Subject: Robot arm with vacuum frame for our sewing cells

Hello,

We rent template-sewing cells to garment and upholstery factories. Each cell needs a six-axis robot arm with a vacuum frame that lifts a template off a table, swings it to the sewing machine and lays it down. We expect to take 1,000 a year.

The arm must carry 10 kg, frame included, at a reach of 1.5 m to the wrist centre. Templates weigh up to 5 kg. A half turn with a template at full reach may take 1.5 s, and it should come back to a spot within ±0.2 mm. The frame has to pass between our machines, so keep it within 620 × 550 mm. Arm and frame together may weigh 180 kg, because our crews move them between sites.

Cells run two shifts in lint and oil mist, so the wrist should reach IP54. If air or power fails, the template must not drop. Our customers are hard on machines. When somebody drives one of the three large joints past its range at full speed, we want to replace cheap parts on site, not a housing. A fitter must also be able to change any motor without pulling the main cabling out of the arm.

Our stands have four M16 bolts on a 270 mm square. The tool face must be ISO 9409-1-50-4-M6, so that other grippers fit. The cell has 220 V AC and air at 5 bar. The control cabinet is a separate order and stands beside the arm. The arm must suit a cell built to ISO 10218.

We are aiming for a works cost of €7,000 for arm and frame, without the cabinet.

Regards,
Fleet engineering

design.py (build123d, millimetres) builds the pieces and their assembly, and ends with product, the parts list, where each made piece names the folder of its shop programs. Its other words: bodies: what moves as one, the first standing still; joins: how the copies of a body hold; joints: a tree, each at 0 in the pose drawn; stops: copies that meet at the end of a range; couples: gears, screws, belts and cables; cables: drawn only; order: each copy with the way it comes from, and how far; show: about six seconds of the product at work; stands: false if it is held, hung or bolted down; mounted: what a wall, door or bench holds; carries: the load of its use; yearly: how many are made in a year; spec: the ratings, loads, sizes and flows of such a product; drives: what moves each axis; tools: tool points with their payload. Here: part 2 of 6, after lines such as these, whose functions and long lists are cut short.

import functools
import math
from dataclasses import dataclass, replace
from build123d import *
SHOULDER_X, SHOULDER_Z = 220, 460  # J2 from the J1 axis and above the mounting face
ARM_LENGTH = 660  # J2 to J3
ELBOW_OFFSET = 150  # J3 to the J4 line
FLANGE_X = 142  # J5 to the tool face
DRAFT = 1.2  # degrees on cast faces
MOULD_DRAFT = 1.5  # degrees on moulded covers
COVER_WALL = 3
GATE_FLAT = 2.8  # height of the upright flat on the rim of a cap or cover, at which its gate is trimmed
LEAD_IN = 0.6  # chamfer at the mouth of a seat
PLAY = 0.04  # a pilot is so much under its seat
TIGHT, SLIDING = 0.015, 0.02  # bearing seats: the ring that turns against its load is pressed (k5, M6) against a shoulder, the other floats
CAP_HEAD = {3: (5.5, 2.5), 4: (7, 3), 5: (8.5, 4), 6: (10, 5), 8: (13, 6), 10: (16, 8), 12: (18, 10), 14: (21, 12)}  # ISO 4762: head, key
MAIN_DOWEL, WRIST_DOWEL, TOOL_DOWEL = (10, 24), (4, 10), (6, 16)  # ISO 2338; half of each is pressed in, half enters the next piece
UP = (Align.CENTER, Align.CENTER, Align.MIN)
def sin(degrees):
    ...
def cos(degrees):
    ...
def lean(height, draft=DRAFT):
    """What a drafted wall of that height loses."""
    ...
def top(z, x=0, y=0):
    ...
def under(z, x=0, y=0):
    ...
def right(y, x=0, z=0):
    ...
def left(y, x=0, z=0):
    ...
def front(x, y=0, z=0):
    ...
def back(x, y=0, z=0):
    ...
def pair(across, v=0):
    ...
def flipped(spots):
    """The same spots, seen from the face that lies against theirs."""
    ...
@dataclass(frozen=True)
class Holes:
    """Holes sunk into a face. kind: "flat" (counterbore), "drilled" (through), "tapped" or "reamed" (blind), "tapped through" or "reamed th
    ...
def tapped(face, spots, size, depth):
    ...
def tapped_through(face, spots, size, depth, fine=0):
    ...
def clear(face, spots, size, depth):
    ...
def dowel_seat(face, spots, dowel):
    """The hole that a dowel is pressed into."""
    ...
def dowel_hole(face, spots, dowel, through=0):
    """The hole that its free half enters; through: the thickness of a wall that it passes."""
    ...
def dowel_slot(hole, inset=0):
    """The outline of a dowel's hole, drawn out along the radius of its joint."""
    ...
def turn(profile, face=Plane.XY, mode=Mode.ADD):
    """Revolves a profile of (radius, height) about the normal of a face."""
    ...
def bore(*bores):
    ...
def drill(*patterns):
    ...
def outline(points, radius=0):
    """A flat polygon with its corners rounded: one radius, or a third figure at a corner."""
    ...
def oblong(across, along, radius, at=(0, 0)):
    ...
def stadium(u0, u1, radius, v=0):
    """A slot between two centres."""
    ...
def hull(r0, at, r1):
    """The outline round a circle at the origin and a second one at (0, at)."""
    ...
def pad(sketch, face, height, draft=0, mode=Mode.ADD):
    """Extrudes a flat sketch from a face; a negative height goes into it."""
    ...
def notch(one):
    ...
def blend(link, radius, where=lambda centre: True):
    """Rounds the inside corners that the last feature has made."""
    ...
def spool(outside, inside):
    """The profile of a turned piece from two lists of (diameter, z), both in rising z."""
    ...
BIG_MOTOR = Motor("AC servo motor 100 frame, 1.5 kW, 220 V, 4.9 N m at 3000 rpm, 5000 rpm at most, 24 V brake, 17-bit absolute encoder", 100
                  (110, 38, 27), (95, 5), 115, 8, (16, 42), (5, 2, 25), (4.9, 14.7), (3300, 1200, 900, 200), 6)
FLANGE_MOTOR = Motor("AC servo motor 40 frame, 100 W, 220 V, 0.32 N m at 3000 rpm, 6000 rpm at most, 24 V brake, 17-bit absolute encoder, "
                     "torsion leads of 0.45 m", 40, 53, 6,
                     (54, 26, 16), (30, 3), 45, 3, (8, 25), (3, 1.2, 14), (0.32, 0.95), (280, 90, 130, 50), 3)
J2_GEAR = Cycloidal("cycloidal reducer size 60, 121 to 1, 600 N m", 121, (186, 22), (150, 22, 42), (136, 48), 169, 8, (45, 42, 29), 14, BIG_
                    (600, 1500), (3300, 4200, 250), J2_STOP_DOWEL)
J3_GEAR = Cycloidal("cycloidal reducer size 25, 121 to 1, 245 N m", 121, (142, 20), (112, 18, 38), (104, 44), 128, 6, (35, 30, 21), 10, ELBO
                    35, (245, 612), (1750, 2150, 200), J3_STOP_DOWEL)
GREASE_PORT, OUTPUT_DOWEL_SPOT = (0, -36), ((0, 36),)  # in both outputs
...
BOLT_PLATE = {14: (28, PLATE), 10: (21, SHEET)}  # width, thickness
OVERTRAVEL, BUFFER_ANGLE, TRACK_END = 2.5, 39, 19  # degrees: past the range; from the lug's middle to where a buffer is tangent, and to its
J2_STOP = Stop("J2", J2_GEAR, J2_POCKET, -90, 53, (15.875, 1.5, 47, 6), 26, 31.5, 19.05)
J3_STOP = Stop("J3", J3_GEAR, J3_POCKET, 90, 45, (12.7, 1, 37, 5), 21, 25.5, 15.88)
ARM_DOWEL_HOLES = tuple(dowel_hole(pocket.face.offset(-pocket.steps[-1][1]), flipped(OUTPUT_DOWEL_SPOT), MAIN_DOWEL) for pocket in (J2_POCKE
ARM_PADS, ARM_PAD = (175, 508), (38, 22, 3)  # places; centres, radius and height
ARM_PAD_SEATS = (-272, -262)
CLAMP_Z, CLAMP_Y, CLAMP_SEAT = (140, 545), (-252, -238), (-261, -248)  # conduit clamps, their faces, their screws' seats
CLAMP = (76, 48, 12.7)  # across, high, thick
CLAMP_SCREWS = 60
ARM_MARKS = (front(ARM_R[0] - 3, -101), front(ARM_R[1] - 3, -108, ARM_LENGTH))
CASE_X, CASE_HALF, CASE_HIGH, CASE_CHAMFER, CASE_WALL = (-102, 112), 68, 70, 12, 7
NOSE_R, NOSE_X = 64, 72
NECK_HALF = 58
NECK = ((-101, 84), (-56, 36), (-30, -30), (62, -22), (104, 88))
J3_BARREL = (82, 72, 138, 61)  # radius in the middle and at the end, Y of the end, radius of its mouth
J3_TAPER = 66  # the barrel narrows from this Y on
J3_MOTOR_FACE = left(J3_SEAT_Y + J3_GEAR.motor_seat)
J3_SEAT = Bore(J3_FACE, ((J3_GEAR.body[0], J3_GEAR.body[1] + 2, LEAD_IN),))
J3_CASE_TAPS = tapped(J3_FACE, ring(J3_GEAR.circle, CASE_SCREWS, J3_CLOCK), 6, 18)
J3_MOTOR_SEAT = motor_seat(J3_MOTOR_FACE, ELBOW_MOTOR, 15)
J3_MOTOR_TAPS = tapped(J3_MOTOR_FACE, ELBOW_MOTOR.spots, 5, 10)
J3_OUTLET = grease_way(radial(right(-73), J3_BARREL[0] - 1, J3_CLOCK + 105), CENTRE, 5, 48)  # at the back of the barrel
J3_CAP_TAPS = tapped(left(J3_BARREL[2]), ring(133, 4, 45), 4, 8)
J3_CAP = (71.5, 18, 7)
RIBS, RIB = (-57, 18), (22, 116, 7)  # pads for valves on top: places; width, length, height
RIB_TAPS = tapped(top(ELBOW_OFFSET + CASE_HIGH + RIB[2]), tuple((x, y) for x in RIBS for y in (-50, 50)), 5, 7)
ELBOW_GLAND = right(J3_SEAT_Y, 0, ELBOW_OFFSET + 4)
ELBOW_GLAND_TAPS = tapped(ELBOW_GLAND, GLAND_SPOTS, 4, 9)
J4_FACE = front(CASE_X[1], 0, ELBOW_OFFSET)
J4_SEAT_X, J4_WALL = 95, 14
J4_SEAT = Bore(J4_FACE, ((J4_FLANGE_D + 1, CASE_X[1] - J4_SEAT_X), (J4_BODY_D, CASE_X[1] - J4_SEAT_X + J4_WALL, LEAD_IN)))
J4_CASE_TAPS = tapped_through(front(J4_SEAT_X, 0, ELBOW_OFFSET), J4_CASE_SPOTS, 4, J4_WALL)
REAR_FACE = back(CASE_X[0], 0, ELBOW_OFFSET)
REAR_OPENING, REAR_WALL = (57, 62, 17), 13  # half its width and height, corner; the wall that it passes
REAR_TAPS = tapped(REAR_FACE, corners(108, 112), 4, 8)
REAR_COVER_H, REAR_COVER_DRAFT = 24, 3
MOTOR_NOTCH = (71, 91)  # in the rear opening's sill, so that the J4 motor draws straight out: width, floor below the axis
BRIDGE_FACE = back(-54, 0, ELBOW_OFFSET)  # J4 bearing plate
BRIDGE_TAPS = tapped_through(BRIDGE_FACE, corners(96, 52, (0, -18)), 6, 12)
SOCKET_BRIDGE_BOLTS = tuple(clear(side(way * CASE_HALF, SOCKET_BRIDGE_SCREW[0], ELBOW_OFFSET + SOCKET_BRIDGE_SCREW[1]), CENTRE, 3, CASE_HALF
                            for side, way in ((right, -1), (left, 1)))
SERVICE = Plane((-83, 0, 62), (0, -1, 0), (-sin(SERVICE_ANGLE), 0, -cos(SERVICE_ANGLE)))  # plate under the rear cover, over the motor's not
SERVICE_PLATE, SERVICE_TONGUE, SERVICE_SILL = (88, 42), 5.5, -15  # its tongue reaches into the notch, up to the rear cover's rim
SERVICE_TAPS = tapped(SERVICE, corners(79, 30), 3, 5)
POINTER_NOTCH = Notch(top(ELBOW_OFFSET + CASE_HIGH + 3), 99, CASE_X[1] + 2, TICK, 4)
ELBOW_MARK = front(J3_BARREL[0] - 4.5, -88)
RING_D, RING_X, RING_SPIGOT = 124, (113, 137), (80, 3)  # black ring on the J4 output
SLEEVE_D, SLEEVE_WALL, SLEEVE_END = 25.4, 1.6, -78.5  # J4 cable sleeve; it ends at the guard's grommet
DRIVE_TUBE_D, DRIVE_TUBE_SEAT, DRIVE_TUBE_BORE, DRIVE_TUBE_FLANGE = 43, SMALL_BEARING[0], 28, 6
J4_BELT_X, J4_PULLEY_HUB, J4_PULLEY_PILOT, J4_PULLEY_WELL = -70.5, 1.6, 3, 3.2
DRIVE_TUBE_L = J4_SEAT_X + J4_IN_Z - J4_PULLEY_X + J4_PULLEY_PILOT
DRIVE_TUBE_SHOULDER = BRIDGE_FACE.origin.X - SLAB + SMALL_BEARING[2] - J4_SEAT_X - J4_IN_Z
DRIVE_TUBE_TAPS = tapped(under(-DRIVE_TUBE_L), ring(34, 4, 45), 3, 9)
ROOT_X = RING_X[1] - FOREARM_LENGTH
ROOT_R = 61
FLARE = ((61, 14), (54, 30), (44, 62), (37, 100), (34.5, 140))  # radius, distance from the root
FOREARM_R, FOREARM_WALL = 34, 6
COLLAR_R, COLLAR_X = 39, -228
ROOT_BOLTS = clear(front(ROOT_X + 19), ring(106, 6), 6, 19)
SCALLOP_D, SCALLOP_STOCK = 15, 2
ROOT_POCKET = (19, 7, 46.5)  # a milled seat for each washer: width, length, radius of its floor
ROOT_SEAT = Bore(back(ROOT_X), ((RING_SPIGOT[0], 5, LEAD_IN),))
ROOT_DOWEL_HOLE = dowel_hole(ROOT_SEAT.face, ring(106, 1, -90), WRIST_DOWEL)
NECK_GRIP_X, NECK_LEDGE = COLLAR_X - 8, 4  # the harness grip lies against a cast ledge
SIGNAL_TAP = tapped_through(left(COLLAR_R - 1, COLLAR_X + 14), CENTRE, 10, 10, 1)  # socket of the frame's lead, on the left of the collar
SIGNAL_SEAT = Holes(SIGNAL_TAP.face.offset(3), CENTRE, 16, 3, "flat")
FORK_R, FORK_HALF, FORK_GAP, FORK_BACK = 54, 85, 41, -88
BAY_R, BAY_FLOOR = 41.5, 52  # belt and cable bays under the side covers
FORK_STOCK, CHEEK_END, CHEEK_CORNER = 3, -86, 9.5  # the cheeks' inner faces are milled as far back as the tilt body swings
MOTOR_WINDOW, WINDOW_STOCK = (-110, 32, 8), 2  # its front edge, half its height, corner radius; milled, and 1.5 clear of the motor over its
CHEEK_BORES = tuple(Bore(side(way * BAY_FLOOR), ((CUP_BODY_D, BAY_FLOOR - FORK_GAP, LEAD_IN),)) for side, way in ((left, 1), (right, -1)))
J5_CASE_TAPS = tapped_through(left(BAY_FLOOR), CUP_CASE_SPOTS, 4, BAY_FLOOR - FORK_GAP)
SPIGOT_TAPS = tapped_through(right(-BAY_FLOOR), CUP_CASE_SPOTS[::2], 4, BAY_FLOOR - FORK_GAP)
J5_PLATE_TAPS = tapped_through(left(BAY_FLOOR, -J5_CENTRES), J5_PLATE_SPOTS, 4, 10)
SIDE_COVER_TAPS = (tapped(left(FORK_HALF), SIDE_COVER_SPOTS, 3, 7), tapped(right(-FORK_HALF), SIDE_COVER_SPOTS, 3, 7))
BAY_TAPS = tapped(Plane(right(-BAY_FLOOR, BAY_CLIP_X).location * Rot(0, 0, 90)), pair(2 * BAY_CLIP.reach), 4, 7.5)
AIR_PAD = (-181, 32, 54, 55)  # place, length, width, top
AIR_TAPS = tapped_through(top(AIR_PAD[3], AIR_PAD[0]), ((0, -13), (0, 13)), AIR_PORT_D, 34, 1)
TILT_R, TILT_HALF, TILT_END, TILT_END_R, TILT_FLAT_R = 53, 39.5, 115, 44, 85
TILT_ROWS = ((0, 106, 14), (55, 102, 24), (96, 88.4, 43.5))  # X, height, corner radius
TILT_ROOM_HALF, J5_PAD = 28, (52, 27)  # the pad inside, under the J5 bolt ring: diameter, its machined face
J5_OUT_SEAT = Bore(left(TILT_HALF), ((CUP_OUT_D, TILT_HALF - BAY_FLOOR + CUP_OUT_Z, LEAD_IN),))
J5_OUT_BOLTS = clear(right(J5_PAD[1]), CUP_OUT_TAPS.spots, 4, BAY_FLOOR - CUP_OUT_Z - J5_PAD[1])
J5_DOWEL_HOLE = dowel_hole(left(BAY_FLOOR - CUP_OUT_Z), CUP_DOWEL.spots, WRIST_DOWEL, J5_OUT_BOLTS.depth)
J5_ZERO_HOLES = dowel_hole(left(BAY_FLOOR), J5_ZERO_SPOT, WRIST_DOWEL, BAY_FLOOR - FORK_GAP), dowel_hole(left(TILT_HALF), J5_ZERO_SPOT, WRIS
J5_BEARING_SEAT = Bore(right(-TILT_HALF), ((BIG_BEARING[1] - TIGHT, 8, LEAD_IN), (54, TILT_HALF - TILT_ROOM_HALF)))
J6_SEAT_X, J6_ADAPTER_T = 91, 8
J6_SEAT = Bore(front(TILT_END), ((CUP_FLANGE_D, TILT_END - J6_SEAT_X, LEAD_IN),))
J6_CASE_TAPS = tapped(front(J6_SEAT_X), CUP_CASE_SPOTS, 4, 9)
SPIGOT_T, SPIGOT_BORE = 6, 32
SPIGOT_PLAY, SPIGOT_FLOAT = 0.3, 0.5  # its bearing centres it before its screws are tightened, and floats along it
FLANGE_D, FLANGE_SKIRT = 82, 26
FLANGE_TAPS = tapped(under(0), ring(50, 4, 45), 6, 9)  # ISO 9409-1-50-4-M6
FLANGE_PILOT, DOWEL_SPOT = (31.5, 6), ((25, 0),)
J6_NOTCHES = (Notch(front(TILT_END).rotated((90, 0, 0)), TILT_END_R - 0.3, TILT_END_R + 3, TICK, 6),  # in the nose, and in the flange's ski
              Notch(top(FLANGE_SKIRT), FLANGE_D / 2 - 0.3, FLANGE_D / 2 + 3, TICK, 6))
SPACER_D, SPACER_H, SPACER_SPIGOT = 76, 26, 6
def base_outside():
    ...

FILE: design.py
@functools.cache
def base_room():
    wall = lambda z: BASE_R - lean(z) - BASE_WALL
    shelf = J1_SEAT_Z - SHELF_T
    with BuildPart() as room:
        turn([(0, 0), (BASE_OPENING / 2, 0), (BASE_OPENING / 2, FOOT_T), (wall(FOOT_T) - 5, FOOT_T), (wall(FOOT_T), FOOT_T + 5), (wall(shelf), shelf),
              (wall(shelf) - 8, shelf + 5),
              (J1_SEAT_D / 2 + 8, shelf + 5), (J1_SEAT_D / 2, shelf), (0, shelf)])
        turn([(0, J1_SEAT_Z), (J1_SEAT_D / 2, J1_SEAT_Z), (J1_SEAT_D / 2 + 4, J1_SEAT_Z - 2), (wall(J1_SEAT_Z) - 5, J1_SEAT_Z - 2),
              (wall(J1_SEAT_Z) - 1, J1_SEAT_Z + 3), (wall(BASE_TOP) - 1.5, BASE_TOP), (0, BASE_TOP)])
        with BuildPart():  # inside of the box, open to the barrel under the shelf
            pad(oblong(110, BOX_WIDTH - 18, 6, (BOX_X + 14 + 55, 0)), top(FOOT_T + 6), BOX_TOP - BASE_WALL - FOOT_T - 6)
            turn([(0, shelf - 2), (BASE_R - 3, shelf - 2), (BASE_R - 3, BOX_TOP), (0, BOX_TOP)], mode=Mode.SUBTRACT)
            pad(oblong(56, STOP_PAD[0], 12, (-STOP_R, 0)), top(STOP_PAD[1]), BOX_TOP - STOP_PAD[1], -10, Mode.SUBTRACT)
        turn([(0, 0), (7, 0), (8, -5), (0, -5)], BASE_EARTH_TAP.face, Mode.SUBTRACT)
        pad(oblong(*BOX_WINDOW, 10), PLUG_PLATE_TAPS.face, -14)
        pad(oblong(*PANEL_WINDOW, 5), PANEL_FACE, -28)
    return room.part


def make_base():
    with BuildPart() as base:
        add(base_outside())
        add(base_room(), mode=Mode.SUBTRACT)
        bore(FLOOR_RECESS, J1_SEAT)
        notch(BASE_NOTCH)
        drill(ANCHOR_SEATS, STOP_SEAT)
        drill(ANCHORS, LOCATING_HOLES, FLOOR_TAPS, J1_CASE_TAPS, PLUG_PLATE_TAPS, PANEL_TAPS, STOP_KNOCKOUT, BASE_EARTH_TAP)
    return base.part


def both_ways(sketch, half, draft=DRAFT, mode=Mode.ADD):
    """A side view drawn out to left and right of the parting, with draft."""
    for way in (1, -1):
        pad(sketch, right(0), way * half, draft, mode)


def turret_side(wall=0):
    """Side view of the turret's body; with a wall, of the room in it."""
    drop = (2 + wall) / cos(SLOPE_ANGLE)
    slope = lambda x: SLOPE_Z + (x - SLOPE_X) * math.tan(math.radians(SLOPE_ANGLE)) - drop
    ledge, floor = SLOPE_Z - 1 - wall, DISC_Z[1] - 6 + 2 * wall
    knee = SLOPE_X + (ledge - slope(SLOPE_X)) / math.tan(math.radians(SLOPE_ANGLE))
    return outline([(BODY_BACK + wall, floor), (160 - wall, floor), (290 - 2 * wall, 400), (SHOULDER_X, 500), (150, slope(150)), (knee, ledge),
                    (BODY_BACK + wall, ledge)])


def turret_flare(wall=0):
    """The skirt that spreads from under the J2 barrel onto the disc."""
    with BuildSketch(top(DISC_Z[1] - 6 + 2 * wall, 58 + 2 * wall), mode=Mode.PRIVATE) as low:
        Ellipse(112 - 1.5 * wall, 130 - 2 * wall)
    with BuildSketch(top(385, 205), mode=Mode.PRIVATE) as high:
        Ellipse(72 - 1.5 * wall, 74 - wall)
    loft([low.sketch, high.sketch])


@functools.cache
def turret_outside():
    gland = TURRET_GLAND.origin
    with BuildPart() as turret:
        with BuildPart():  # body, its rear corners rounded
            both_ways(turret_side(), BODY_HALF)
            pad(outline([(BODY_BACK - 2, -BODY_HALF, 32), (400, -BODY_HALF, 0), (400, BODY_HALF, 0), (BODY_BACK - 2, BODY_HALF, 32)]), top(0), 600,
                mode=Mode.INTERSECT)
        turn([(0, J2_SEAT_Y), (BARREL_R - lean(-J2_SEAT_Y), J2_SEAT_Y), (BARREL_R, 0), (BARREL_R - lean(BARREL_END), BARREL_END), (0, BARREL_END)],
             left(0, SHOULDER_X, SHOULDER_Z))
        blend(turret, 12, lambda centre: centre.Y > BODY_HALF - 1)
        pad(outline([(0, -BODY_HALF, 0), (HOOD_LENGTH, -BODY_HALF, 14), (HOOD_LENGTH, BODY_HALF, 14), (0, BODY_HALF, 0)]), SLOPE, -14)  # seat of the hood
        turret_flare()
        with BuildPart():  # the disc thins from the parting outward
            turn([(0, DISC_Z[0] - 2), (DISC_R, DISC_Z[0] - 2), (DISC_R, DISC_Z[1] - 3), (DISC_R - 6, DISC_Z[1] + 4), (0, DISC_Z[1] + 4)])
            low, high, thin = DISC_Z[0] - 0.5, DISC_Z[1] + 2.5, lean(DISC_R + 1, 1)
            pad(outline([(0, low), (DISC_R + 1, low + thin), (DISC_R + 1, high - thin), (0, high), (-DISC_R - 1, high - thin),
                         (-DISC_R - 1, low + thin)]), front(-DISC_R - 1), 2 * DISC_R + 2, mode=Mode.INTERSECT)
        turn([(0, HUB_Z), (HUB_R, HUB_Z), (HUB_R, HUB_Z + 17), (HUB_NECK + 4, HUB_Z + 22), (HUB_NECK, HUB_Z + 27), (HUB_NECK, DISC_Z[0] - 8),
              (HUB_NECK + 12, DISC_Z[0] + 4), (0, DISC_Z[0] + 4)])
        turn([(0, HUB_Z + 8), (30, HUB_Z + 8), (30, DISC_Z[0] + 4), (0, DISC_Z[0] + 4)], top(0, J1_MOTOR_FACE.origin.X))  # round the pinion
        for place in (place for taps in LIFT_TAPS for place in taps.places()):  # level seats
            turn([(0, 0), (9, 0), (9, -6), (0, -6)], Plane(place))
        pad(oblong(GLAND_D, 60, 2, (gland.X, gland.Z - 30)), right(-BODY_HALF + 4), -gland.Y - BODY_HALF - 4, DRAFT)
        turn([(0, 0), (GLAND_D / 2 + 1, 0), (GLAND_D / 2 + 2.2, gland.Y + BODY_HALF - 4), (0, gland.Y + BODY_HALF - 4)], TURRET_GLAND)
        both_ways(outline([(LUG[0], DISC_Z[0] - 5), (LUG[1], DISC_Z[0] - 5), (LUG[1], DISC_Z[1] + 3.5), (LUG[0], DISC_Z[1] + 3.5)]), LUG[2] / 2)
        both_ways(outline([(TAB[0], DISC_Z[0] + 3), (-DISC_R + 8, DISC_Z[0] + 3), (-DISC_R + 8, DISC_Z[1] + 1.5), (TAB[0], DISC_Z[1] + 1.5)]),
                  TAB[1] / 2)
        pad(oblong(*MARK_PAD, 0, ((MARK_PAD[0] - MARK_FLAT) / 2, 0)), TURRET_MARK, -7)
    return turret.part


@functools.cache
def turret_room():
    bore_r, seat = BARREL_R - 2 - BODY_WALL, J2_MOTOR_FACE.origin.Y
    with BuildPart() as room:
        with BuildPart():
            both_ways(turret_side(BODY_WALL), BODY_HALF - BODY_WALL, 0)
            pad(outline([(BODY_BACK + BODY_WALL + 1, -80, 25), (400, -80, 0), (400, 80, 0), (BODY_BACK + BODY_WALL + 1, 80, 25)]), top(0), 600,
                mode=Mode.INTERSECT)
            turret_flare(BODY_WALL)
            turn([(0, J2_SEAT_Y - 1), (BARREL_R - 2, J2_SEAT_Y - 1), (BARREL_R - 2, seat - 3), (0, seat - 3)], left(0, SHOULDER_X, SHOULDER_Z),
                 Mode.SUBTRACT)  # J2 wall
            for spot in HOOD_TAPS.spots:
                pad(oblong(22, 22, 6, (spot[0], math.copysign(HATCH[2] + 11, spot[1]))), SLOPE, -20, mode=Mode.SUBTRACT)
            turn([(0, 0), (GLAND_D / 2 + 2, 0), (GLAND_D / 2 + 2, -18), (0, -18)], TURRET_GLAND, Mode.SUBTRACT)
        pad(oblong(HATCH[1] - HATCH[0], 2 * HATCH[2], 18, ((HATCH[0] + HATCH[1]) / 2, 0)), top(SLOPE_Z - 20), 240)
        turn([(0, seat), (76, seat), (80, seat - 3), (bore_r - 4, seat - 3), (bore_r, seat + 1), (bore_r - 1, BARREL_END - 24),
              (BARREL_MOUTH, BARREL_END - 14), (BARREL_MOUTH, BARREL_END), (0, BARREL_END)], left(0, SHOULDER_X, SHOULDER_Z))
        turn([(0, 0), (GLAND_BORE / 2, 0), (GLAND_BORE / 2, -18), (GLAND_BORE / 2 + 12, -30), (GLAND_BORE / 2 + 12, -62), (0, -62)], TURRET_GLAND)
        turn([(0, seat), (76, seat), (80, seat - 3), (80, seat - 9), (0, seat - 9)], left(0, SHOULDER_X, SHOULDER_Z), Mode.SUBTRACT)  # motor pad
        for angle in FEED_RIBS:
            rib = oblong(BARREL_R - FEED_RIB[1], FEED_RIB[0], 4, ((BARREL_R + FEED_RIB[1]) / 2, 0)).rotate(Axis.Z, angle)
            pad(rib, right(BARREL_END, SHOULDER_X, SHOULDER_Z), BARREL_END - seat + 4, mode=Mode.SUBTRACT)
    return room.part


def mark_flat(face):
    """The flat that is milled for a zero mark."""
    pad(oblong(MARK_FLAT, 70, 0), face, 8, mode=Mode.SUBTRACT)


def mark_taps(face):
    return tapped(face, MARK_SPOTS, 3, 4.5)


def make_turret():
    with BuildPart() as turret:
        add(turret_outside())
        add(turret_room(), mode=Mode.SUBTRACT)
        bore(J1_GEAR_ROOM, J1_MOTOR_SEAT, J2_SEAT, J2_MOTOR_SEAT)
        pad(oblong(60, LUG[2] + 8, 0), STOP_BLOCK_TAPS.face, 5, mode=Mode.SUBTRACT)
        notch(TAB_NOTCH)
        pad(dowel_slot(J1_DOWEL_HOLE), J1_DOWEL_HOLE.face, -J1_DOWEL_HOLE.depth, mode=Mode.SUBTRACT)
        drill(J1_INLET[1], J2_OUTLET[1])
        drill(J1_BOLT_TAPS, J1_MOTOR_TAPS, J1_INLET[0], J1_OUTLET, BRACKET_TAPS, J2_CASE_TAPS, J2_MOTOR_TAPS, J2_OUTLET[0], J2_CAP_TAPS,
              HOOD_TAPS, TURRET_GLAND_TAPS, STOP_BLOCK_TAPS, *LIFT_TAPS, mark_taps(TURRET_MARK))
    return turret.part


def arm_side(wall=0):
    """Side view of the upper arm: the two joint circles and the hollow flanks that touch them."""
    (r0, r1), low, high = ARM_R, 100, 5000
    reach = lambda r, flank: math.sqrt((r + flank) ** 2 - (ARM_WAIST + flank) ** 2)
    for _ in range(50):
        flank = (low + high) / 2
        low, high = (flank, high) if reach(r0, flank) + reach(r1, flank) < ARM_LENGTH else (low, flank)
    centre = Vector(ARM_WAIST + flank, reach(r0, flank))
    a = centre.normalized() * (r0 - wall)
    b = Vector(0, ARM_LENGTH) + (centre - Vector(0, ARM_LENGTH)).normalized() * (r1 - wall)
    with BuildSketch(mode=Mode.PRIVATE) as side:
        with BuildLine():
            ThreePointArc((-a.X, a.Y), (0, wall - r0), a)
            ThreePointArc(a, (ARM_WAIST - wall, centre.Y), b)
            ThreePointArc(b, (0, ARM_LENGTH + r1 - wall), (-b.X, b.Y))
            ThreePointArc((-b.X, b.Y), (wall - ARM_WAIST, centre.Y), (-a.X, a.Y))
        make_face()
    return side.sketch


def bow(size, grow, crown, mode):
    """All that lies on the hollow side of a bowed face, which is crowned across for draft."""
    apex, z, radius = size
    reach = 130
    sag = crown * reach ** 2 / (2 * ARM_CROWN)
    with BuildSketch(top(z), mode=Mode.PRIVATE) as section:
        with BuildLine():
            ThreePointArc((-reach, apex - grow + sag), (0, apex - grow), (reach, apex - grow + sag))
            Polyline((reach, apex - grow + sag), (reach, apex + radius), (-reach, apex + radius), (-reach, apex - grow + sag))
        make_face()
    axis = Axis((0, apex + radius, z), (1, 0, 0))
    revolve(section.sketch.rotate(axis, -80), axis, 160, mode=mode)


@functools.cache
def arm_beam(wall=0):
    with BuildPart(mode=Mode.PRIVATE) as beam:
        pad(arm_side(wall), right(-60), 300)
        bow(OUTER_BOW, -wall, 1, Mode.INTERSECT)
        fillet(beam.faces().sort_by(lambda f: f.center().Y)[0].edges(), ARM_EDGE[0] - wall)
        bow(INNER_BOW, wall, -1, Mode.SUBTRACT)
        inner = min(beam.faces(), key=lambda f: f.distance_to((0, INNER_BOW[0] - wall, INNER_BOW[1])))
        fillet([e for e in inner.edges() if e.center().Y < -61], ARM_EDGE[1] - wall)
    return beam.part


@functools.cache
def arm_outside():
    with BuildPart() as arm:
        add(arm_beam())
        split(bisect_by=ARM_J2)
        pad(oblong(300, 300, 0), ARM_J3, -20, mode=Mode.SUBTRACT)
        for face, radius in zip((ARM_J2, ARM_J3), ARM_R):  # skirts round the reducers
            turn([(0, 0), (radius - 1, 0), (radius - 1, 50), (0, 50)], face)
            blend(arm, 8, lambda centre: centre.Y < face.origin.Y - 0.5)
        with BuildPart():  # pads for cable brackets
            for z in ARM_PADS:
                pad(stadium(-ARM_PAD[0] / 2, ARM_PAD[0] / 2, ARM_PAD[1], z), right(-248), 50)
            bow(OUTER_BOW, ARM_PAD[2], 1, Mode.INTERSECT)
    return arm.part


@functools.cache
def arm_room():
    with BuildPart() as room:
        add(arm_beam(ARM_WALL))
        pad(outline([(-150, ARM_ROOM_Z[0]), (150, ARM_ROOM_Z[0]), (150, ARM_ROOM_Z[1]), (-150, ARM_ROOM_Z[1])]), right(0), 400, mode=Mode.INTERSECT)
        with BuildPart():
            for z, floor in zip(ARM_ROOM_Z, (J2_FLOOR, J3_FLOOR)):
                pad(oblong(ARM_THROAT[0], 2 * ARM_THROAT[1], 0, (0, z)), right(floor.origin.Y - 2), 130)
            add(arm_beam(ARM_WALL), mode=Mode.INTERSECT)
        for z, y in zip(CLAMP_Z, CLAMP_Y):  # seats of the conduit clamps
            pad(oblong(CLAMP[0] + 4, CLAMP[2] + 4, 3, (0, z)), right(y), 20, mode=Mode.SUBTRACT)
        for z in ARM_PADS:
            pad(stadium(-ARM_PAD[0] / 2, ARM_PAD[0] / 2, 9, z), right(ARM_PAD_SEATS[ARM_PADS.index(z)] + 14), 20, mode=Mode.SUBTRACT)
        for floor in (J2_FLOOR, J3_FLOOR):
            turn([(0, 0), (GREASE_POCKET[0] / 2, 0), (GREASE_POCKET[0] / 2, GREASE_POCKET[1] + 5), (0, GREASE_POCKET[1] + 5)],
                 Plane(floor.location * Pos(*GREASE_PORT, -ARM_WEB - 5)))
        pad(hull(*J2_RECESS), J2_FLOOR.offset(2), 130)
        pad(hull(*J3_RECESS), J3_FLOOR.offset(2), 130)
    return room.part


def bolt_group(gear, side, width):
    """The bean-shaped outline round three joint bolts."""
    spots = gear.bolt_spots[:3] if side > 0 else gear.bolt_spots[3:]
    with BuildSketch(mode=Mode.PRIVATE) as bean:
        with BuildLine(mode=Mode.PRIVATE) as middle:
            ThreePointArc(*spots)
        SlotArc(middle.line.edge(), width)
    return bean.sketch


def stop_track(stop, play=0):
    """The track of a hard stop, from one side of its lug round to the other."""
    inner, outer = stop.radii
    with BuildSketch(mode=Mode.PRIVATE) as track:
        with BuildLine(mode=Mode.PRIVATE) as middle:
            CenterArc((0, 0), (inner + outer) / 2, TRACK_END, 360 - 2 * TRACK_END)
        SlotArc(middle.line.edge(), outer - inner - 2 * play)
    return track.sketch


def arm_holes():
    """Spot faces, then holes, of the upper arm's outer side."""
    seats, holes = [], []
    for gear, floor in ((J2_GEAR, J2_FLOOR), (J3_GEAR, J3_FLOOR)):
        seats.append(Holes(floor.offset(2), (GREASE_PORT,), 18, 2, "flat"))
        holes += [clear(floor, gear.bolt_spots, gear.bolt, ARM_WEB), tapped_through(floor, (GREASE_PORT,), 10, ARM_WEB - GREASE_POCKET[1], 1)]
    for z, y, seat in zip(CLAMP_Z, CLAMP_Y, CLAMP_SEAT):
        seats.append(Holes(right(seat - 8), pair(CLAMP_SCREWS, z), 11, 8, "flat"))
        holes.append(clear(right(seat), pair(CLAMP_SCREWS, z), 5, y - seat))
    for z, seat in zip(ARM_PADS, ARM_PAD_SEATS):
        seats.append(Holes(right(seat - 6), pair(ARM_PAD[0] + 4, z), 7, 6, "flat"))
        holes.append(tapped(right(seat), pair(ARM_PAD[0] + 4, z), 5, 8))
    return seats, holes


def make_upper_arm():
    seats, holes = arm_holes()
    with BuildPart() as arm:
        add(arm_outside())
        add(arm_room(), mode=Mode.SUBTRACT)
        bore(J2_POCKET, J3_POCKET)
        for stop in (J2_STOP, J3_STOP):
            pad(stop_track(stop), stop.floor, stop.depth, mode=Mode.SUBTRACT)
        for gear, floor in ((J2_GEAR, J2_FLOOR), (J3_GEAR, J3_FLOOR)):
            for side in (1, -1):
                pad(bolt_group(gear, side, BOLT_PLATE[gear.bolt][0] + 3), floor, 2, mode=Mode.SUBTRACT)
        for face in ARM_MARKS:
            mark_flat(face)
        for hole in ARM_DOWEL_HOLES:
            pad(dowel_slot(hole), hole.face, -hole.depth, mode=Mode.SUBTRACT)
        drill(*seats)
        drill(*holes, J2_STOP.dog_taps, J3_STOP.dog_taps, *map(mark_taps, ARM_MARKS))
    return arm.part


def octagon(half, high, corner, ridge=0, radius=0):
    """A square with cut corners; ridge lifts the middle of top and bottom for draft."""
    quarter = [(half, high - corner, radius), (half - corner, high - ridge, radius)] + ([(0, high, 0)] if ridge else [])
    upper = quarter + [(-u, v, r) for u, v, r in reversed(quarter) if u]
    return outline(upper + [(-u, -v, r) for u, v, r in upper])


@functools.cache
def elbow_outside():
    middle_r, end_r, end, _ = J3_BARREL
    roof = ELBOW_OFFSET + CASE_HIGH
    with BuildPart() as elbow:
        both_ways(outline(NECK), NECK_HALF)
        fillet([e for e in elbow.edges() if abs(e.center().Y) > NECK_HALF - 1 and abs(e.center().X) > 70 and 10 < e.center().Z < 70], 10)
        turn([(0, J3_SEAT_Y), (middle_r - lean(-J3_SEAT_Y), J3_SEAT_Y), (middle_r, 0), (middle_r - lean(J3_TAPER), J3_TAPER), (end_r, end), (0, end)],
             left(0))
        blend(elbow, 8, lambda centre: abs(centre.Y) > NECK_HALF - 0.1)
        with BuildPart():  # the J4 case, which runs out in a round nose
            pad(octagon(CASE_HALF, CASE_HIGH, CASE_CHAMFER, 1.2, 8), REAR_FACE, CASE_X[0] - CASE_X[1])
            turn([(0, 0), (NOSE_R, 0), (NOSE_R + 2, -5), (95, NOSE_X - CASE_X[1]), (95, CASE_X[0] - CASE_X[1]), (0, CASE_X[0] - CASE_X[1])], J4_FACE,
                 Mode.INTERSECT)
        for x in RIBS:
            pad(oblong(RIB[0] + 4, RIB[1] + 4, 4, (x, 0)), top(roof - 6), RIB[2] + 6, 9)
        pad(outline([(78, roof - 2), (CASE_X[1] - 6, roof - 8), (CASE_X[1] - 1, roof - 8), (CASE_X[1] - 1, roof + 2), (92, roof + 3)]), right(4), 8)  # J4 zero pointer
        turn([(0, 0), (GLAND_D / 2 + 1, 0), (GLAND_D / 2 + 2, -26), (GLAND_D / 2 + 4, -28), (GLAND_D / 2 + 4, -32), (0, -32)], ELBOW_GLAND)
        pad(oblong(SERVICE_PLATE[0] + 2, SERVICE_PLATE[1] + 2, 5), SERVICE, -8)
    return elbow.part


@functools.cache
def elbow_room():
    middle_r, end_r, end, mouth = J3_BARREL
    bore_r, seat = middle_r - CASE_WALL - 1, J3_MOTOR_FACE.origin.Y
    with BuildPart() as room:
        with BuildPart():
            pad(octagon(CASE_HALF - CASE_WALL, CASE_HIGH - CASE_WALL, CASE_CHAMFER - 2, 0, 5), REAR_FACE.offset(-REAR_WALL),
                CASE_X[0] + REAR_WALL - J4_SEAT_X + J4_WALL)
            turn([(0, -20), (70, -20), (86, NOSE_X - CASE_X[1] - 4), (86, CASE_X[0] - CASE_X[1]), (0, CASE_X[0] - CASE_X[1])], J4_FACE,
                 Mode.INTERSECT)
            pad(outline([(-89, 96), (-89, 80), (-50, 39), (-20, 0), (60, 0), (80, 55), (80, 96)], 4), right(NECK_HALF - CASE_WALL),
                2 * (NECK_HALF - CASE_WALL))
            for u, v in BRIDGE_TAPS.spots:  # ledges for the J4 bearing plate
                pad(oblong(28, 15, 6, (math.copysign(55, u), v)), BRIDGE_FACE.offset(-1), 1 - BRIDGE_TAPS.depth, mode=Mode.SUBTRACT)
                turn([(0, 0), (6.5, 0), (6.5, -2), (0, -2)], Plane(BRIDGE_FACE.location * Pos(u, v)), Mode.SUBTRACT)
            for x in RIBS:
                for y in (-50, 50):
                    turn([(0, 0), (7, 0), (7, -16), (0, -16)], top(RIB_TAPS.face.origin.Z, x, y), Mode.SUBTRACT)
        pad(octagon(*REAR_OPENING, 0, 4), REAR_FACE, -14)
        turn([(0, seat), (mouth - 1, seat), (mouth + 2, seat - 3), (bore_r - 4, seat - 3), (bore_r, seat + 1), (bore_r + 1, 0),
              (bore_r - 0.5, J3_TAPER), (end_r - CASE_WALL + 1, end - 20), (mouth, end - 13), (mouth, end), (0, end)], left(0))
        turn([(0, 0), (GLAND_BORE / 2, 0), (GLAND_BORE / 2, -14), (GLAND_D / 2 - 8, -24), (GLAND_D / 2 - 8, -40), (0, -40)], ELBOW_GLAND)
        pad(oblong(MOTOR_NOTCH[0], 40, 0, (0, 20 - MOTOR_NOTCH[1])), REAR_FACE, -36)
        pad(oblong(MOTOR_NOTCH[0], 30, 0, (0, SERVICE_SILL + 15)), SERVICE, -16)
    return room.part

def make_elbow_housing():
    with BuildPart() as elbow:
        add(elbow_outside())
        add(elbow_room(), mode=Mode.SUBTRACT)
        bore(J3_SEAT, J3_MOTOR_SEAT, J4_SEAT)
        mark_flat(ELBOW_MARK)
        notch(POINTER_NOTCH)
        drill(J3_OUTLET[1])
        drill(J3_CASE_TAPS, J3_MOTOR_TAPS, J3_OUTLET[0], J3_CAP_TAPS, RIB_TAPS, ELBOW_GLAND_TAPS, J4_CASE_TAPS, REAR_TAPS, BRIDGE_TAPS, SERVICE_TAPS,
              *SOCKET_BRIDGE_BOLTS, mark_taps(ELBOW_MARK))
    return elbow.part


def forearm_tube(wall=0):
    """The flared tube from the J4 ring to the wrist; with a wall, the room in it."""
    flare = [(ROOT_X + x, r) for r, x in FLARE] if not wall else [(ROOT_X + 22, 37), (ROOT_X + 62, 33), (ROOT_X + 140, FOREARM_R - wall)]
    end = -J5_CENTRES - 20
    neck = FOREARM_R - wall
    ledge = [(NECK_GRIP_X, neck), (NECK_GRIP_X, neck - NECK_LEDGE), (NECK_GRIP_X + 4, neck - NECK_LEDGE), (COLLAR_X + 4, neck + 1)]
    collar = [(COLLAR_X - 4, FOREARM_R), (COLLAR_X, COLLAR_R - 1), (COLLAR_X + 3, COLLAR_R), (COLLAR_X + 22, COLLAR_R), (COLLAR_X + 42, COLLAR_R + 5),
              (end, COLLAR_R + 5)] if not wall else [*ledge, (COLLAR_X + 30, COLLAR_R - wall), (end, COLLAR_R - wall)]
    with BuildSketch(mode=Mode.PRIVATE) as half:
        with BuildLine():
            Polyline((ROOT_X, 0), (ROOT_X, flare[0][1]), flare[0])
            Spline(*flare, tangents=None if wall else ((1, -0.5), (1, -0.01)))
            Polyline(flare[-1], *collar, (end, 0), (ROOT_X, 0))
        make_face()
    revolve(half.sketch, Axis.X)


def scallops():
    """The six hollows that the root screws lie in."""
    with BuildPart(mode=Mode.PRIVATE) as hollows:
        for k in range(len(ROOT_BOLTS.spots)):
            with BuildSketch(ROOT_BOLTS.face.offset(SCALLOP_STOCK)):
                with Locations(Rot(0, 0, 60 * k) * Pos(math.hypot(*ROOT_BOLTS.spots[0]) + 6, 0)):
                    SlotCenterToCenter(12, SCALLOP_D)
            extrude(amount=60)
    return hollows.part


def root_pockets():
    """Floors of the washers' seats at the foot of the hollows; X runs along the forearm."""
    _, length, floor = ROOT_POCKET
    return [Plane(Rot(60 * k - 90, 0, 0) * Pos(ROOT_BOLTS.face.origin.X + length / 2, 0, floor)) for k in range(len(ROOT_BOLTS.spots))]


def root_pocket():
    return oblong(ROOT_POCKET[1], ROOT_POCKET[0], 3.25)


def fork_gap(end, half, corner):
    return oblong(200, 2 * half, corner, (end + 100, 0))


@functools.cache
def forearm_outside():
    with BuildPart() as forearm:
        with BuildPart() as fork:
            pad(stadium(-J5_CENTRES, 0, FORK_R), right(FORK_HALF), 2 * FORK_HALF)
            chamfer([e for e in fork.edges() if abs(e.center().Y) > FORK_HALF - 1], 2)
            for way in (1, -1):  # gap for the tilting body
                pad(fork_gap(FORK_BACK, FORK_GAP - FORK_STOCK, 8), top(0), way * (FORK_R + 1), -DRAFT, Mode.SUBTRACT)
        forearm_tube()
        blend(forearm, 8)
        pad(oblong(AIR_PAD[1] + 2, AIR_PAD[2] + 2, 5, (AIR_PAD[0], 0)), top(15), AIR_PAD[3] - 15, DRAFT)
        pad(oblong(20, 26, 2, (COLLAR_X + 15, 0)), top(30), COLLAR_R + 2 - 30, DRAFT)  # pad for a hose clip
    return forearm.part


def bay(stock=0):
    """Its rear end lies round the J5 motor at the end of the tensioning slots."""
    return stadium(-J5_CENTRES - MOTOR_SLIDE / 2, 0, BAY_R - stock)


def motor_window(stock=0):
    edge, half, corner = MOTOR_WINDOW
    with BuildSketch(mode=Mode.PRIVATE) as window:
        add(bay(stock))
        add(oblong(120, 2 * (half - stock), 0, (edge - stock - 60, 0)), mode=Mode.INTERSECT)
        fillet([v for v in vertices() if abs(v.Y) > 1], corner - stock)
    return window.sketch


@functools.cache
def forearm_room():
    inside = BAY_FLOOR - J5_PLATE_TAPS.depth
    with BuildPart() as room:
        forearm_tube(FOREARM_WALL)
        with BuildPart() as cell:  # the J5 motor lies across here
            pad(stadium(-J5_CENTRES, 0, FORK_R - 7), right(inside), 2 * inside)
            split(bisect_by=back(FORK_BACK - 7))
        pad(motor_window(WINDOW_STOCK), right(BAY_FLOOR), 2 * BAY_FLOOR)  # to both bays
    return room.part


def make_forearm():
    with BuildPart() as forearm:
        add(forearm_outside())
        add([forearm_room(), scallops()], mode=Mode.SUBTRACT)
        for face in (left(FORK_HALF), right(-FORK_HALF)):
            pad(bay(), face, BAY_FLOOR - FORK_HALF, mode=Mode.SUBTRACT)
            pad(motor_window(), face, BAY_FLOOR - FORK_HALF - J5_PLATE_TAPS.depth, mode=Mode.SUBTRACT)
        pad(fork_gap(CHEEK_END, FORK_GAP, CHEEK_CORNER), top(-FORK_R), 2 * FORK_R, mode=Mode.SUBTRACT)
        bore(ROOT_SEAT, *(replace(one, steps=((CUP_BODY_D, 12, LEAD_IN),)) for one in CHEEK_BORES))
        for floor in root_pockets():
            pad(root_pocket(), floor, ROOT_R - ROOT_POCKET[2], mode=Mode.SUBTRACT)
        drill(SIGNAL_SEAT)
        drill(ROOT_BOLTS, ROOT_DOWEL_HOLE, J5_CASE_TAPS, J5_ZERO_HOLES[0], SPIGOT_TAPS, J5_PLATE_TAPS, *SIDE_COVER_TAPS, BAY_TAPS, AIR_TAPS, SIGNAL_TAP)
    return forearm.part


@functools.cache
def tilt_outside():
    with BuildPart() as tilt:
        rows = [front(x) * oblong(2 * TILT_END_R + 0.4, high, corner) for x, high, corner in TILT_ROWS]
        loft(rows)
        with BuildPart() as barrel:
            turn([(0, -TILT_END_R - 0.2), (TILT_R, -TILT_END_R - 0.2), (TILT_R, TILT_END_R + 0.2), (0, TILT_END_R + 0.2)], left(0))
            fillet(barrel.edges().filter_by(GeomType.CIRCLE), TILT_ROWS[0][2])
            split(bisect_by=back(0))
        turn([(0, TILT_ROWS[-1][0]), (TILT_END_R, TILT_ROWS[-1][0]), (TILT_END_R, TILT_END - 1), (TILT_END_R - 1, TILT_END), (0, TILT_END)], front(0))
    return tilt.part


@functools.cache
def tilt_room():
    with BuildPart() as room:
        with BuildSketch(right(TILT_ROOM_HALF)):
            with BuildLine():
                ThreePointArc((0, TILT_R - 7), (7 - TILT_R, 0), (0, 7 - TILT_R))
                Polyline((0, 7 - TILT_R), (46, 9 - TILT_R), (76, -29), (J6_SEAT_X + 6, -29), (J6_SEAT_X + 6, 29), (76, 29), (46, TILT_R - 9),
                         (0, TILT_R - 7))
            make_face()
            fillet([v for v in vertices() if 1 < v.X < J6_SEAT_X], 30)
        extrude(amount=2 * TILT_ROOM_HALF)
        fillet([e for e in room.edges() if abs(e.center().Y) > TILT_ROOM_HALF - 1 and e.center().X < J6_SEAT_X + 5], 17)
        pad(disc(J5_PAD[0]), J5_OUT_BOLTS.face, -3, mode=Mode.SUBTRACT)
    return room.part


def make_tilt_body():
    with BuildPart() as tilt:
        add(tilt_outside())
        add(tilt_room(), mode=Mode.SUBTRACT)
        for face in (left(TILT_HALF), right(-TILT_HALF)):  # faced to run in the fork
            turn([(0, 0), (TILT_FLAT_R, 0), (TILT_FLAT_R, 6), (0, 6)], face, Mode.SUBTRACT)
        bore(J5_OUT_SEAT, J5_BEARING_SEAT, J6_SEAT)
        notch(J6_NOTCHES[0])
        drill(J5_OUT_BOLTS, J5_DOWEL_HOLE, J5_ZERO_HOLES[1], J6_CASE_TAPS)
    return tilt.part


# ================================================================ moulded covers
def hood_body(wall=0):
    """The hood over the J1 motor, in the frame of the turret's slope; with a wall, the room in it."""
    heel = Vector(BODY_BACK - SLOPE_X, -90).rotate(Axis.Z, -SLOPE_ANGLE)
    half = BODY_HALF - wall
    with BuildPart(mode=Mode.PRIVATE) as hood:
        with BuildSketch(mode=Mode.PRIVATE) as side:
            with BuildLine():
                Spline(*HOOD_CREST)
                Polyline(HOOD_CREST[-1], (HOOD_LENGTH + 1, -40), heel, HOOD_CREST[0])
            make_face()
            fillet([v for v in vertices() if v.Y > 20], 22)
            if wall:
                offset(amount=-wall)
        with BuildSketch(right(BODY_HALF + 5)):
            with BuildLine():  # the crest, inside as outside, is a plain spline
                crest = side.edges().sort_by(SortBy.LENGTH).filter_by(GeomType.LINE, reverse=True)[-1]
                Spline(*(crest @ (k / 12) for k in range(13)), tangents=(crest % 0, crest % 1))
                add([e for e in side.edges() if e != crest])
            make_face()
        extrude(amount=2 * BODY_HALF + 10)
        pad(outline([(-half - lean(50, MOULD_DRAFT), -50), (half + lean(50, MOULD_DRAFT), -50), (half - lean(150, MOULD_DRAFT), 150),
                     (-half + lean(150, MOULD_DRAFT), 150)]), front(-150), 500, mode=Mode.INTERSECT)
        bottom = hood.faces().sort_by(Axis.Z)[0]
        fillet([e for f in hood.faces() if abs(f.normal_at().Y) > 0.9 for e in f.edges() if e not in bottom.edges()], 15 - wall)
    return hood.part


def hood_seat():
    """All that lies under the hood's rim."""
    heel = Vector(-200, 0).rotate(Axis.Z, -SLOPE_ANGLE)
    with BuildPart(mode=Mode.PRIVATE) as seat:
        pad(outline([(0, 0), (400, 0), (400, -60), (heel.X, -60), (heel.X, heel.Y)]), right(150), 300)
    return seat.part


def screw_wells(spots, radius, seat, height, reach=12, mode=Mode.SUBTRACT):
    """Open-sided wells that take a cover's screws down to its rim. spots: (u, v, direction in which the well opens)."""
    for u, v, way in spots:
        with BuildSketch(mode=Mode.PRIVATE) as well:
            with Locations(Location((u, v), way) * Pos(reach / 2, 0)):
                SlotCenterToCenter(reach, 2 * radius)
        pad(well.sketch, top(seat), height, -1, mode)


HOOD_WELLS = tuple((u, v, math.copysign(90, v)) for u, v in HOOD_TAPS.spots)
WELL_FLOOR, WELL_ROOM = 4, 1.2
HOOD_BOLTS = clear(top(WELL_FLOOR), HOOD_TAPS.spots, 5, WELL_FLOOR)


def solid_hood():
    with BuildPart() as hood:
        add(hood_body())
        add(hood_seat(), mode=Mode.SUBTRACT)
        screw_wells(HOOD_WELLS, 5.5, WELL_FLOOR, 130)
    return hood.part


def hood_room():
    with BuildPart() as room:
        body = hood_body(COVER_WALL)
        add(body)
        screw_wells(HOOD_WELLS, 5.5 + COVER_WALL - 0.5, -1, 130)
        roots = [e for e in new_edges(body, combined=room.part) if e.center().Z > 0 and body.shell().distance_to(e @ 0.5) < 0.01]
        fillet(roots, COVER_WALL / 2)  # where the wells meet wall and roof
    return room.part


def make_hood():
    with BuildPart() as hood:
        add(solid_hood())
        add(hood_room(), mode=Mode.SUBTRACT)
        drill(HOOD_BOLTS)
    return hood.part


def cap_body(size, wall=0):
    radius, height, edge = size
    with BuildPart(mode=Mode.PRIVATE) as cap:
        turn([(0, 0), (radius - wall, 0), (radius - wall - lean(height - wall, CAP_DRAFT), height - wall), (0, height - wall)])
        fillet(cap.faces().sort_by(Axis.Z)[-1].edges(), edge - wall)
        split(bisect_by=back(radius - lean(GATE_FLAT, CAP_DRAFT)))
    return cap.part


def cap_wells(taps):
    return tuple((u, v, math.degrees(math.atan2(v, u))) for u, v in taps.spots)


def solid_cover(body, taps):
    with BuildPart() as lid:
        add(body)
        screw_wells(cap_wells(taps), CAP_HEAD[taps.d][0] / 2 + WELL_ROOM, WELL_FLOOR, 50)
    return lid.part


def cover(body, room, taps):
    """A moulded cover from its body and the room in it, with wells for its screws."""
    with BuildPart() as lid:
        add(solid_cover(body, taps))
        with BuildPart(mode=Mode.SUBTRACT):
            add(room)
            screw_wells(cap_wells(taps), CAP_HEAD[taps.d][0] / 2 + WELL_ROOM + COVER_WALL - 0.5, -1, 50)
        drill(clear(top(WELL_FLOOR), taps.spots, taps.d, WELL_FLOOR))
    return lid.part


def make_j2_cap():
    return cover(cap_body(J2_CAP), cap_body(J2_CAP, COVER_WALL), J2_CAP_TAPS)


def make_j3_cap():
    return cover(cap_body(J3_CAP), cap_body(J3_CAP, COVER_WALL), J3_CAP_TAPS)


def rear_cover_body(wall=0):
    with BuildPart(mode=Mode.PRIVATE) as lid:
        pad(octagon(CASE_HALF - wall, CASE_HIGH - 1 - wall, CASE_CHAMFER - 0.6 * wall, 0, 10 - wall), top(0), REAR_COVER_H - wall, REAR_COVER_DRAFT)
        fillet(lid.faces().sort_by(Axis.Z)[-1].edges(), 6 - wall)
        split(bisect_by=back(CASE_HALF - lean(GATE_FLAT, REAR_COVER_DRAFT)))
    return lid.part


def make_rear_cover():
    return cover(rear_cover_body(), rear_cover_body(COVER_WALL), REAR_TAPS)


# ================================================================ turned pieces
def gear_outline(teeth, module, backlash):
    """Involute teeth of 20 degrees, one of them on +X."""
    pitch_r = module * teeth / 2
    base_r, root_r, tip_r = pitch_r * cos(20), pitch_r - 1.25 * module, pitch_r + module
    involute = lambda r: math.degrees(math.sqrt((r / base_r) ** 2 - 1) - math.acos(base_r / r)) if r > base_r else 0
    half = lambda r: 90 / teeth - math.degrees(backlash / 2 / pitch_r) + involute(pitch_r) - involute(r)
    at = lambda r, a: (r * cos(a), r * sin(a))
    start, edges = max(root_r, base_r), []
    for k in range(teeth):
        mid = 360 * k / teeth
        for side in (-1, 1):
            edges.append(Edge.make_three_point_arc(*(at(r, mid + side * half(r)) for r in (start, (start + tip_r) / 2, tip_r))))
            if start > root_r:
                edges.append(Edge.make_line(at(root_r, mid + side * half(start)), at(start, mid + side * half(start))))
        edges.append(Edge.make_three_point_arc(*(at(tip_r, mid + side * half(tip_r)) for side in (-1, 0, 1))))
        edges.append(Edge.make_three_point_arc(*(at(root_r, a) for a in (mid + half(start), mid + 180 / teeth, mid + 360 / teeth - half(start)))))
    return Face(Wire(edges))


def keyway(motor, z0, z1):
    width, high, _ = motor.key
    pad(oblong(motor.shaft[0] / 2 + high + 0.3, width + 0.02, 0, ((motor.shaft[0] / 2 + high + 0.3) / 2, 0)), top(z0), z1 - z0, mode=Mode.SUBTRACT)


def lathe(shape):
    turn(spool(*shape))


def pinion_blank(stock=0):
    hub, teeth, end = PINION_Z
    tip, hole = MODULE * (PINION_TEETH + 2), BIG_MOTOR.shaft[0] - 2 * stock
    return ([(PINION_HUB - 1, hub), (PINION_HUB, hub + 0.5), (PINION_HUB, teeth), (tip - 2, teeth), (tip, teeth + 1), (tip, end - 1), (tip - 2, end)],
            [(hole + 1 + 2 * stock, hub), (hole, hub + 0.5 + stock), (hole, end - 0.5 - stock), (hole + 1 + 2 * stock, end)])


def cut_teeth(teeth, z0, z1):
    with BuildPart(mode=Mode.PRIVATE) as gaps:
        turn([(0, z0), (MODULE * teeth, z0), (MODULE * teeth, z1), (0, z1)])
        pad(gear_outline(teeth, MODULE, BACKLASH), top(z0), z1 - z0, mode=Mode.SUBTRACT)
    add(gaps.part, mode=Mode.SUBTRACT)


def make_j1_pinion():
    with BuildPart() as pinion:
        lathe(pinion_blank())
        cut_teeth(PINION_TEETH, *PINION_Z[1:])
        keyway(BIG_MOTOR, PINION_Z[0], PINION_Z[2])
    return pinion.part


def wheel_blank(stock=0):
    (low, high), tip, spigot, seat = WHEEL_Z, MODULE * (WHEEL_TEETH + 2), J1_HUB_BORE - PLAY + 2 * stock, BIG_BEARING[1] - TIGHT - 2 * stock
    return ([(spigot - 0.6, -3), (spigot, -2.7), (spigot, 0), (J1_HUB_D, 0), (J1_HUB_D, low), (tip, low), (tip, high)],
            [(WHEEL_BORE, -3), (WHEEL_BORE, high - BIG_BEARING[2] - 1), (54, high - BIG_BEARING[2] - 1), (54, high - BIG_BEARING[2]),
             (seat, high - BIG_BEARING[2]), (seat, high - LEAD_IN - stock), (BIG_BEARING[1] + 2 * LEAD_IN, high)])


WHEEL_BOLTS = clear(top(WHEEL_Z[1]), J1_HUB_TAPS.spots, 4, WHEEL_Z[1])


def make_j1_centre_gear():
    with BuildPart() as wheel:
        lathe(wheel_blank())
        cut_teeth(WHEEL_TEETH, *WHEEL_Z)
        drill(WHEEL_BOLTS)
    return wheel.part


def tube_shape():
    length, d = TUBE_TOP - J1_CARRIER_Z[0], TUBE_D - SLIDING
    return ([(TUBE_FLANGE[0], -TUBE_FLANGE[1]), (TUBE_FLANGE[0], 0), (d, 0), (d, length - 3), (TUBE_D - 2, length)],
            [(TUBE_BORE + 3, -TUBE_FLANGE[1]), (TUBE_BORE, 1.5 - TUBE_FLANGE[1]), (TUBE_BORE, length - 1), (TUBE_BORE + 2, length)])


TUBE_BOLTS = clear(under(-TUBE_FLANGE[1]), J1_TUBE_TAPS.spots, 4, TUBE_FLANGE[1])


def make_j1_cable_tube():
    with BuildPart() as tube:
        lathe(tube_shape())
        drill(TUBE_BOLTS)
    return tube.part


GLAND_THREAD, GLAND_HUB = (40, 1.5), (68, 14)  # M40 x 1.5, for the conduit's fitting
GLAND_SHAPE = ([(GLAND_D, 0), (GLAND_D, GLAND_T - 1), (GLAND_D - 2, GLAND_T), (GLAND_HUB[0], GLAND_T), (GLAND_HUB[0], GLAND_HUB[1] - 2),
                (GLAND_HUB[0] - 4, GLAND_HUB[1])],
               [(GLAND_THREAD[0] + 1, 0), (GLAND_THREAD[0], 0.5), (GLAND_THREAD[0], GLAND_HUB[1] - 0.5), (GLAND_THREAD[0] + 1, GLAND_HUB[1])])
GLAND_BOLTS = clear(top(GLAND_T), GLAND_SPOTS, 4, GLAND_T)


def make_conduit_flange():
    with BuildPart() as flange:
        lathe(GLAND_SHAPE)
        drill(GLAND_BOLTS)
    return flange.part


DRIVE_TUBE_SHAPE = ([(DRIVE_TUBE_SEAT - 1, -DRIVE_TUBE_L), (DRIVE_TUBE_SEAT - PLAY, 0.5 - DRIVE_TUBE_L),
                     (DRIVE_TUBE_SEAT - PLAY, J4_PULLEY_PILOT - DRIVE_TUBE_L), (DRIVE_TUBE_SEAT + TIGHT, J4_PULLEY_PILOT + 0.5 - DRIVE_TUBE_L),
                     (DRIVE_TUBE_SEAT + TIGHT, DRIVE_TUBE_SHOULDER), (DRIVE_TUBE_D, DRIVE_TUBE_SHOULDER),
                     (DRIVE_TUBE_D, -DRIVE_TUBE_FLANGE), (J4_IN_D + 6, -DRIVE_TUBE_FLANGE), (J4_IN_D + 6, 3)],
                    [(DRIVE_TUBE_BORE, -DRIVE_TUBE_L), (DRIVE_TUBE_BORE, 0), (J4_IN_D + PLAY, 0), (J4_IN_D + PLAY, 2.5), (J4_IN_D + 1, 3)])
DRIVE_TUBE_BOLTS = clear(top(0), J4_IN_TAPS.spots, 4, DRIVE_TUBE_FLANGE)


def make_j4_drive_tube():
    with BuildPart() as tube:
        lathe(DRIVE_TUBE_SHAPE)
        drill(DRIVE_TUBE_BOLTS, DRIVE_TUBE_TAPS)
    return tube.part


RING_T, RING_RECESS = RING_X[1] - RING_X[0], J4_SEAT_X + J4_OUT_Z - RING_X[0]
RING_SHAPE = ([(RING_D - 1, 0), (RING_D, 0.5), (RING_D, RING_T - 0.5), (RING_D - 1, RING_T), (RING_SPIGOT[0] - 2 * PLAY, RING_T),
               (RING_SPIGOT[0] - 2 * PLAY, RING_T + RING_SPIGOT[1] - 0.5), (RING_SPIGOT[0] - 1, RING_T + RING_SPIGOT[1])],
              [(J4_OUT_D + 1, 0), (J4_OUT_D + PLAY, 0.5), (J4_OUT_D + PLAY, RING_RECESS), (SLEEVE_D + 0.1, RING_RECESS),
               (SLEEVE_D + 0.1, RING_T + RING_SPIGOT[1] - 0.5), (SLEEVE_D + 1.1, RING_T + RING_SPIGOT[1])])
RING_WELLS = Holes(top(RING_T + RING_SPIGOT[1]), J4_OUT_TAPS.spots, 8, 15, "flat")
RING_BOLTS = clear(RING_WELLS.face.offset(-RING_WELLS.depth), J4_OUT_TAPS.spots, 4, RING_T + RING_SPIGOT[1] - RING_WELLS.depth - RING_RECESS)
RING_TAPS = tapped_through(top(RING_T), ROOT_BOLTS.spots, 6, RING_T)
RING_DOWEL = dowel_seat(top(RING_T), ROOT_DOWEL_HOLE.spots, WRIST_DOWEL)
RING_DOWEL_HOLE = dowel_hole(under(RING_RECESS), flipped(J4_DOWEL.spots), WRIST_DOWEL)
RING_MARK = Plane((0, RING_D / 2 - 1.6, 7), (0, 0, 1), (0, 1, 0))  # on top, facing the elbow's pointer


def make_j4_ring():
    with BuildPart() as collar:
        lathe(RING_SHAPE)
        mark_flat(RING_MARK)
        drill(RING_WELLS)
        drill(RING_BOLTS, RING_TAPS, RING_DOWEL, RING_DOWEL_HOLE, mark_taps(RING_MARK))
    return collar.part


SLEEVE_L = RING_X[1] + RING_SPIGOT[1] - SLEEVE_END


def make_j4_cable_sleeve():
    with BuildPart() as sleeve:
        Cylinder(SLEEVE_D / 2, SLEEVE_L, align=UP)
        Hole(SLEEVE_D / 2 - SLEEVE_WALL)
    return sleeve.part


SPIGOT_END = TILT_HALF - J5_BEARING_SEAT.steps[0][1] - BAY_FLOOR
SPIGOT_SHOULDER = SPIGOT_END + BIG_BEARING[2] + SPIGOT_FLOAT
SPIGOT_SHAPE = ([(BIG_BEARING[0] - 1, SPIGOT_END), (BIG_BEARING[0] - SLIDING, SPIGOT_END + 0.5), (BIG_BEARING[0] - SLIDING, SPIGOT_SHOULDER),
                 (49, SPIGOT_SHOULDER), (49, FORK_GAP - BAY_FLOOR),
                 (CUP_BODY_D - 1.5, FORK_GAP - BAY_FLOOR), (CUP_BODY_D - SPIGOT_PLAY, FORK_GAP - BAY_FLOOR + 0.6), (CUP_BODY_D - SPIGOT_PLAY, 0),
                 (CUP_FLANGE_D, 0), (CUP_FLANGE_D, SPIGOT_T)],
                [(SPIGOT_BORE + 4, SPIGOT_END), (SPIGOT_BORE, SPIGOT_END + 2), (SPIGOT_BORE, SPIGOT_T - 4), (SPIGOT_BORE + 8, SPIGOT_T)])
SPIGOT_BOLTS = clear(top(SPIGOT_T), SPIGOT_TAPS.spots, 4, SPIGOT_T)


def make_j5_spigot():
    with BuildPart() as spigot:
        lathe(SPIGOT_SHAPE)
        drill(SPIGOT_BOLTS)
    return spigot.part


ADAPTER_SHAPE = ([(CUP_FLANGE_D - 1, 0), (CUP_FLANGE_D - PLAY, 0.5), (CUP_FLANGE_D - PLAY, J6_ADAPTER_T)],
                 [(J6_CORD_RECESS[0], 0), J6_CORD_RECESS, (FLANGE_MOTOR.pilot[0] + 0.6, J6_CORD_RECESS[1]), (FLANGE_MOTOR.pilot[0], J6_CORD_RECESS[1] + 0.3),
                  (FLANGE_MOTOR.pilot[0], J6_ADAPTER_T - J6_CORD_RECESS[1]), (J6_CORD_RECESS[0], J6_ADAPTER_T - J6_CORD_RECESS[1]),
                  (J6_CORD_RECESS[0], J6_ADAPTER_T)])
ADAPTER_BOLTS = clear(top(J6_ADAPTER_T), CUP_CASE_SPOTS, 4, J6_ADAPTER_T)
ADAPTER_TAPS = tapped_through(top(J6_ADAPTER_T), FLANGE_MOTOR.spots, 3, J6_ADAPTER_T)


def make_j6_motor_adapter():
    with BuildPart() as adapter:
        lathe(ADAPTER_SHAPE)
        drill(ADAPTER_BOLTS, ADAPTER_TAPS)
    return adapter.part


J6_GEAR_X = J6_SEAT_X + J6_ADAPTER_T + CUP_FLANGE_T
FLANGE_T = FLANGE_X - J6_GEAR_X - CUP_OUT_Z
FLANGE_SHAPE = ([(FLANGE_D - 6, 0), (FLANGE_D, 12), (FLANGE_D, FLANGE_SKIRT - 0.5), (FLANGE_D - 1, FLANGE_SKIRT)],
                [(FLANGE_PILOT[0] + 0.6, 0), (FLANGE_PILOT[0], 0.3), (FLANGE_PILOT[0], FLANGE_PILOT[1]), (22, FLANGE_PILOT[1]), (22, FLANGE_T),
                 (CUP_OUT_D + PLAY, FLANGE_T), (CUP_OUT_D + PLAY, FLANGE_T + 2.5), (CUP_OUT_D + 1, FLANGE_T + 3),
                 (CUP_BODY_D + 3, FLANGE_T + 3), (CUP_BODY_D + 3, FLANGE_SKIRT)])
FLANGE_WELLS = Holes(under(0), CUP_OUT_TAPS.spots, 7.6, 5, "flat")
FLANGE_BOLTS = clear(under(FLANGE_WELLS.depth), CUP_OUT_TAPS.spots, 4, FLANGE_T - FLANGE_WELLS.depth)
FLANGE_DOWEL = dowel_seat(under(0), DOWEL_SPOT, TOOL_DOWEL)
FLANGE_DOWEL_HOLE = dowel_hole(top(FLANGE_T), CUP_DOWEL.spots, WRIST_DOWEL)


def make_tool_flange():
    with BuildPart() as flange:
        lathe(FLANGE_SHAPE)
        notch(J6_NOTCHES[1])
        drill(FLANGE_WELLS)
        drill(FLANGE_BOLTS, FLANGE_TAPS, FLANGE_DOWEL, FLANGE_DOWEL_HOLE)
    return flange.part


SPACER_PILOT, SPACER_END = FLANGE_PILOT[0] - PLAY, -SPACER_H - SPACER_SPIGOT
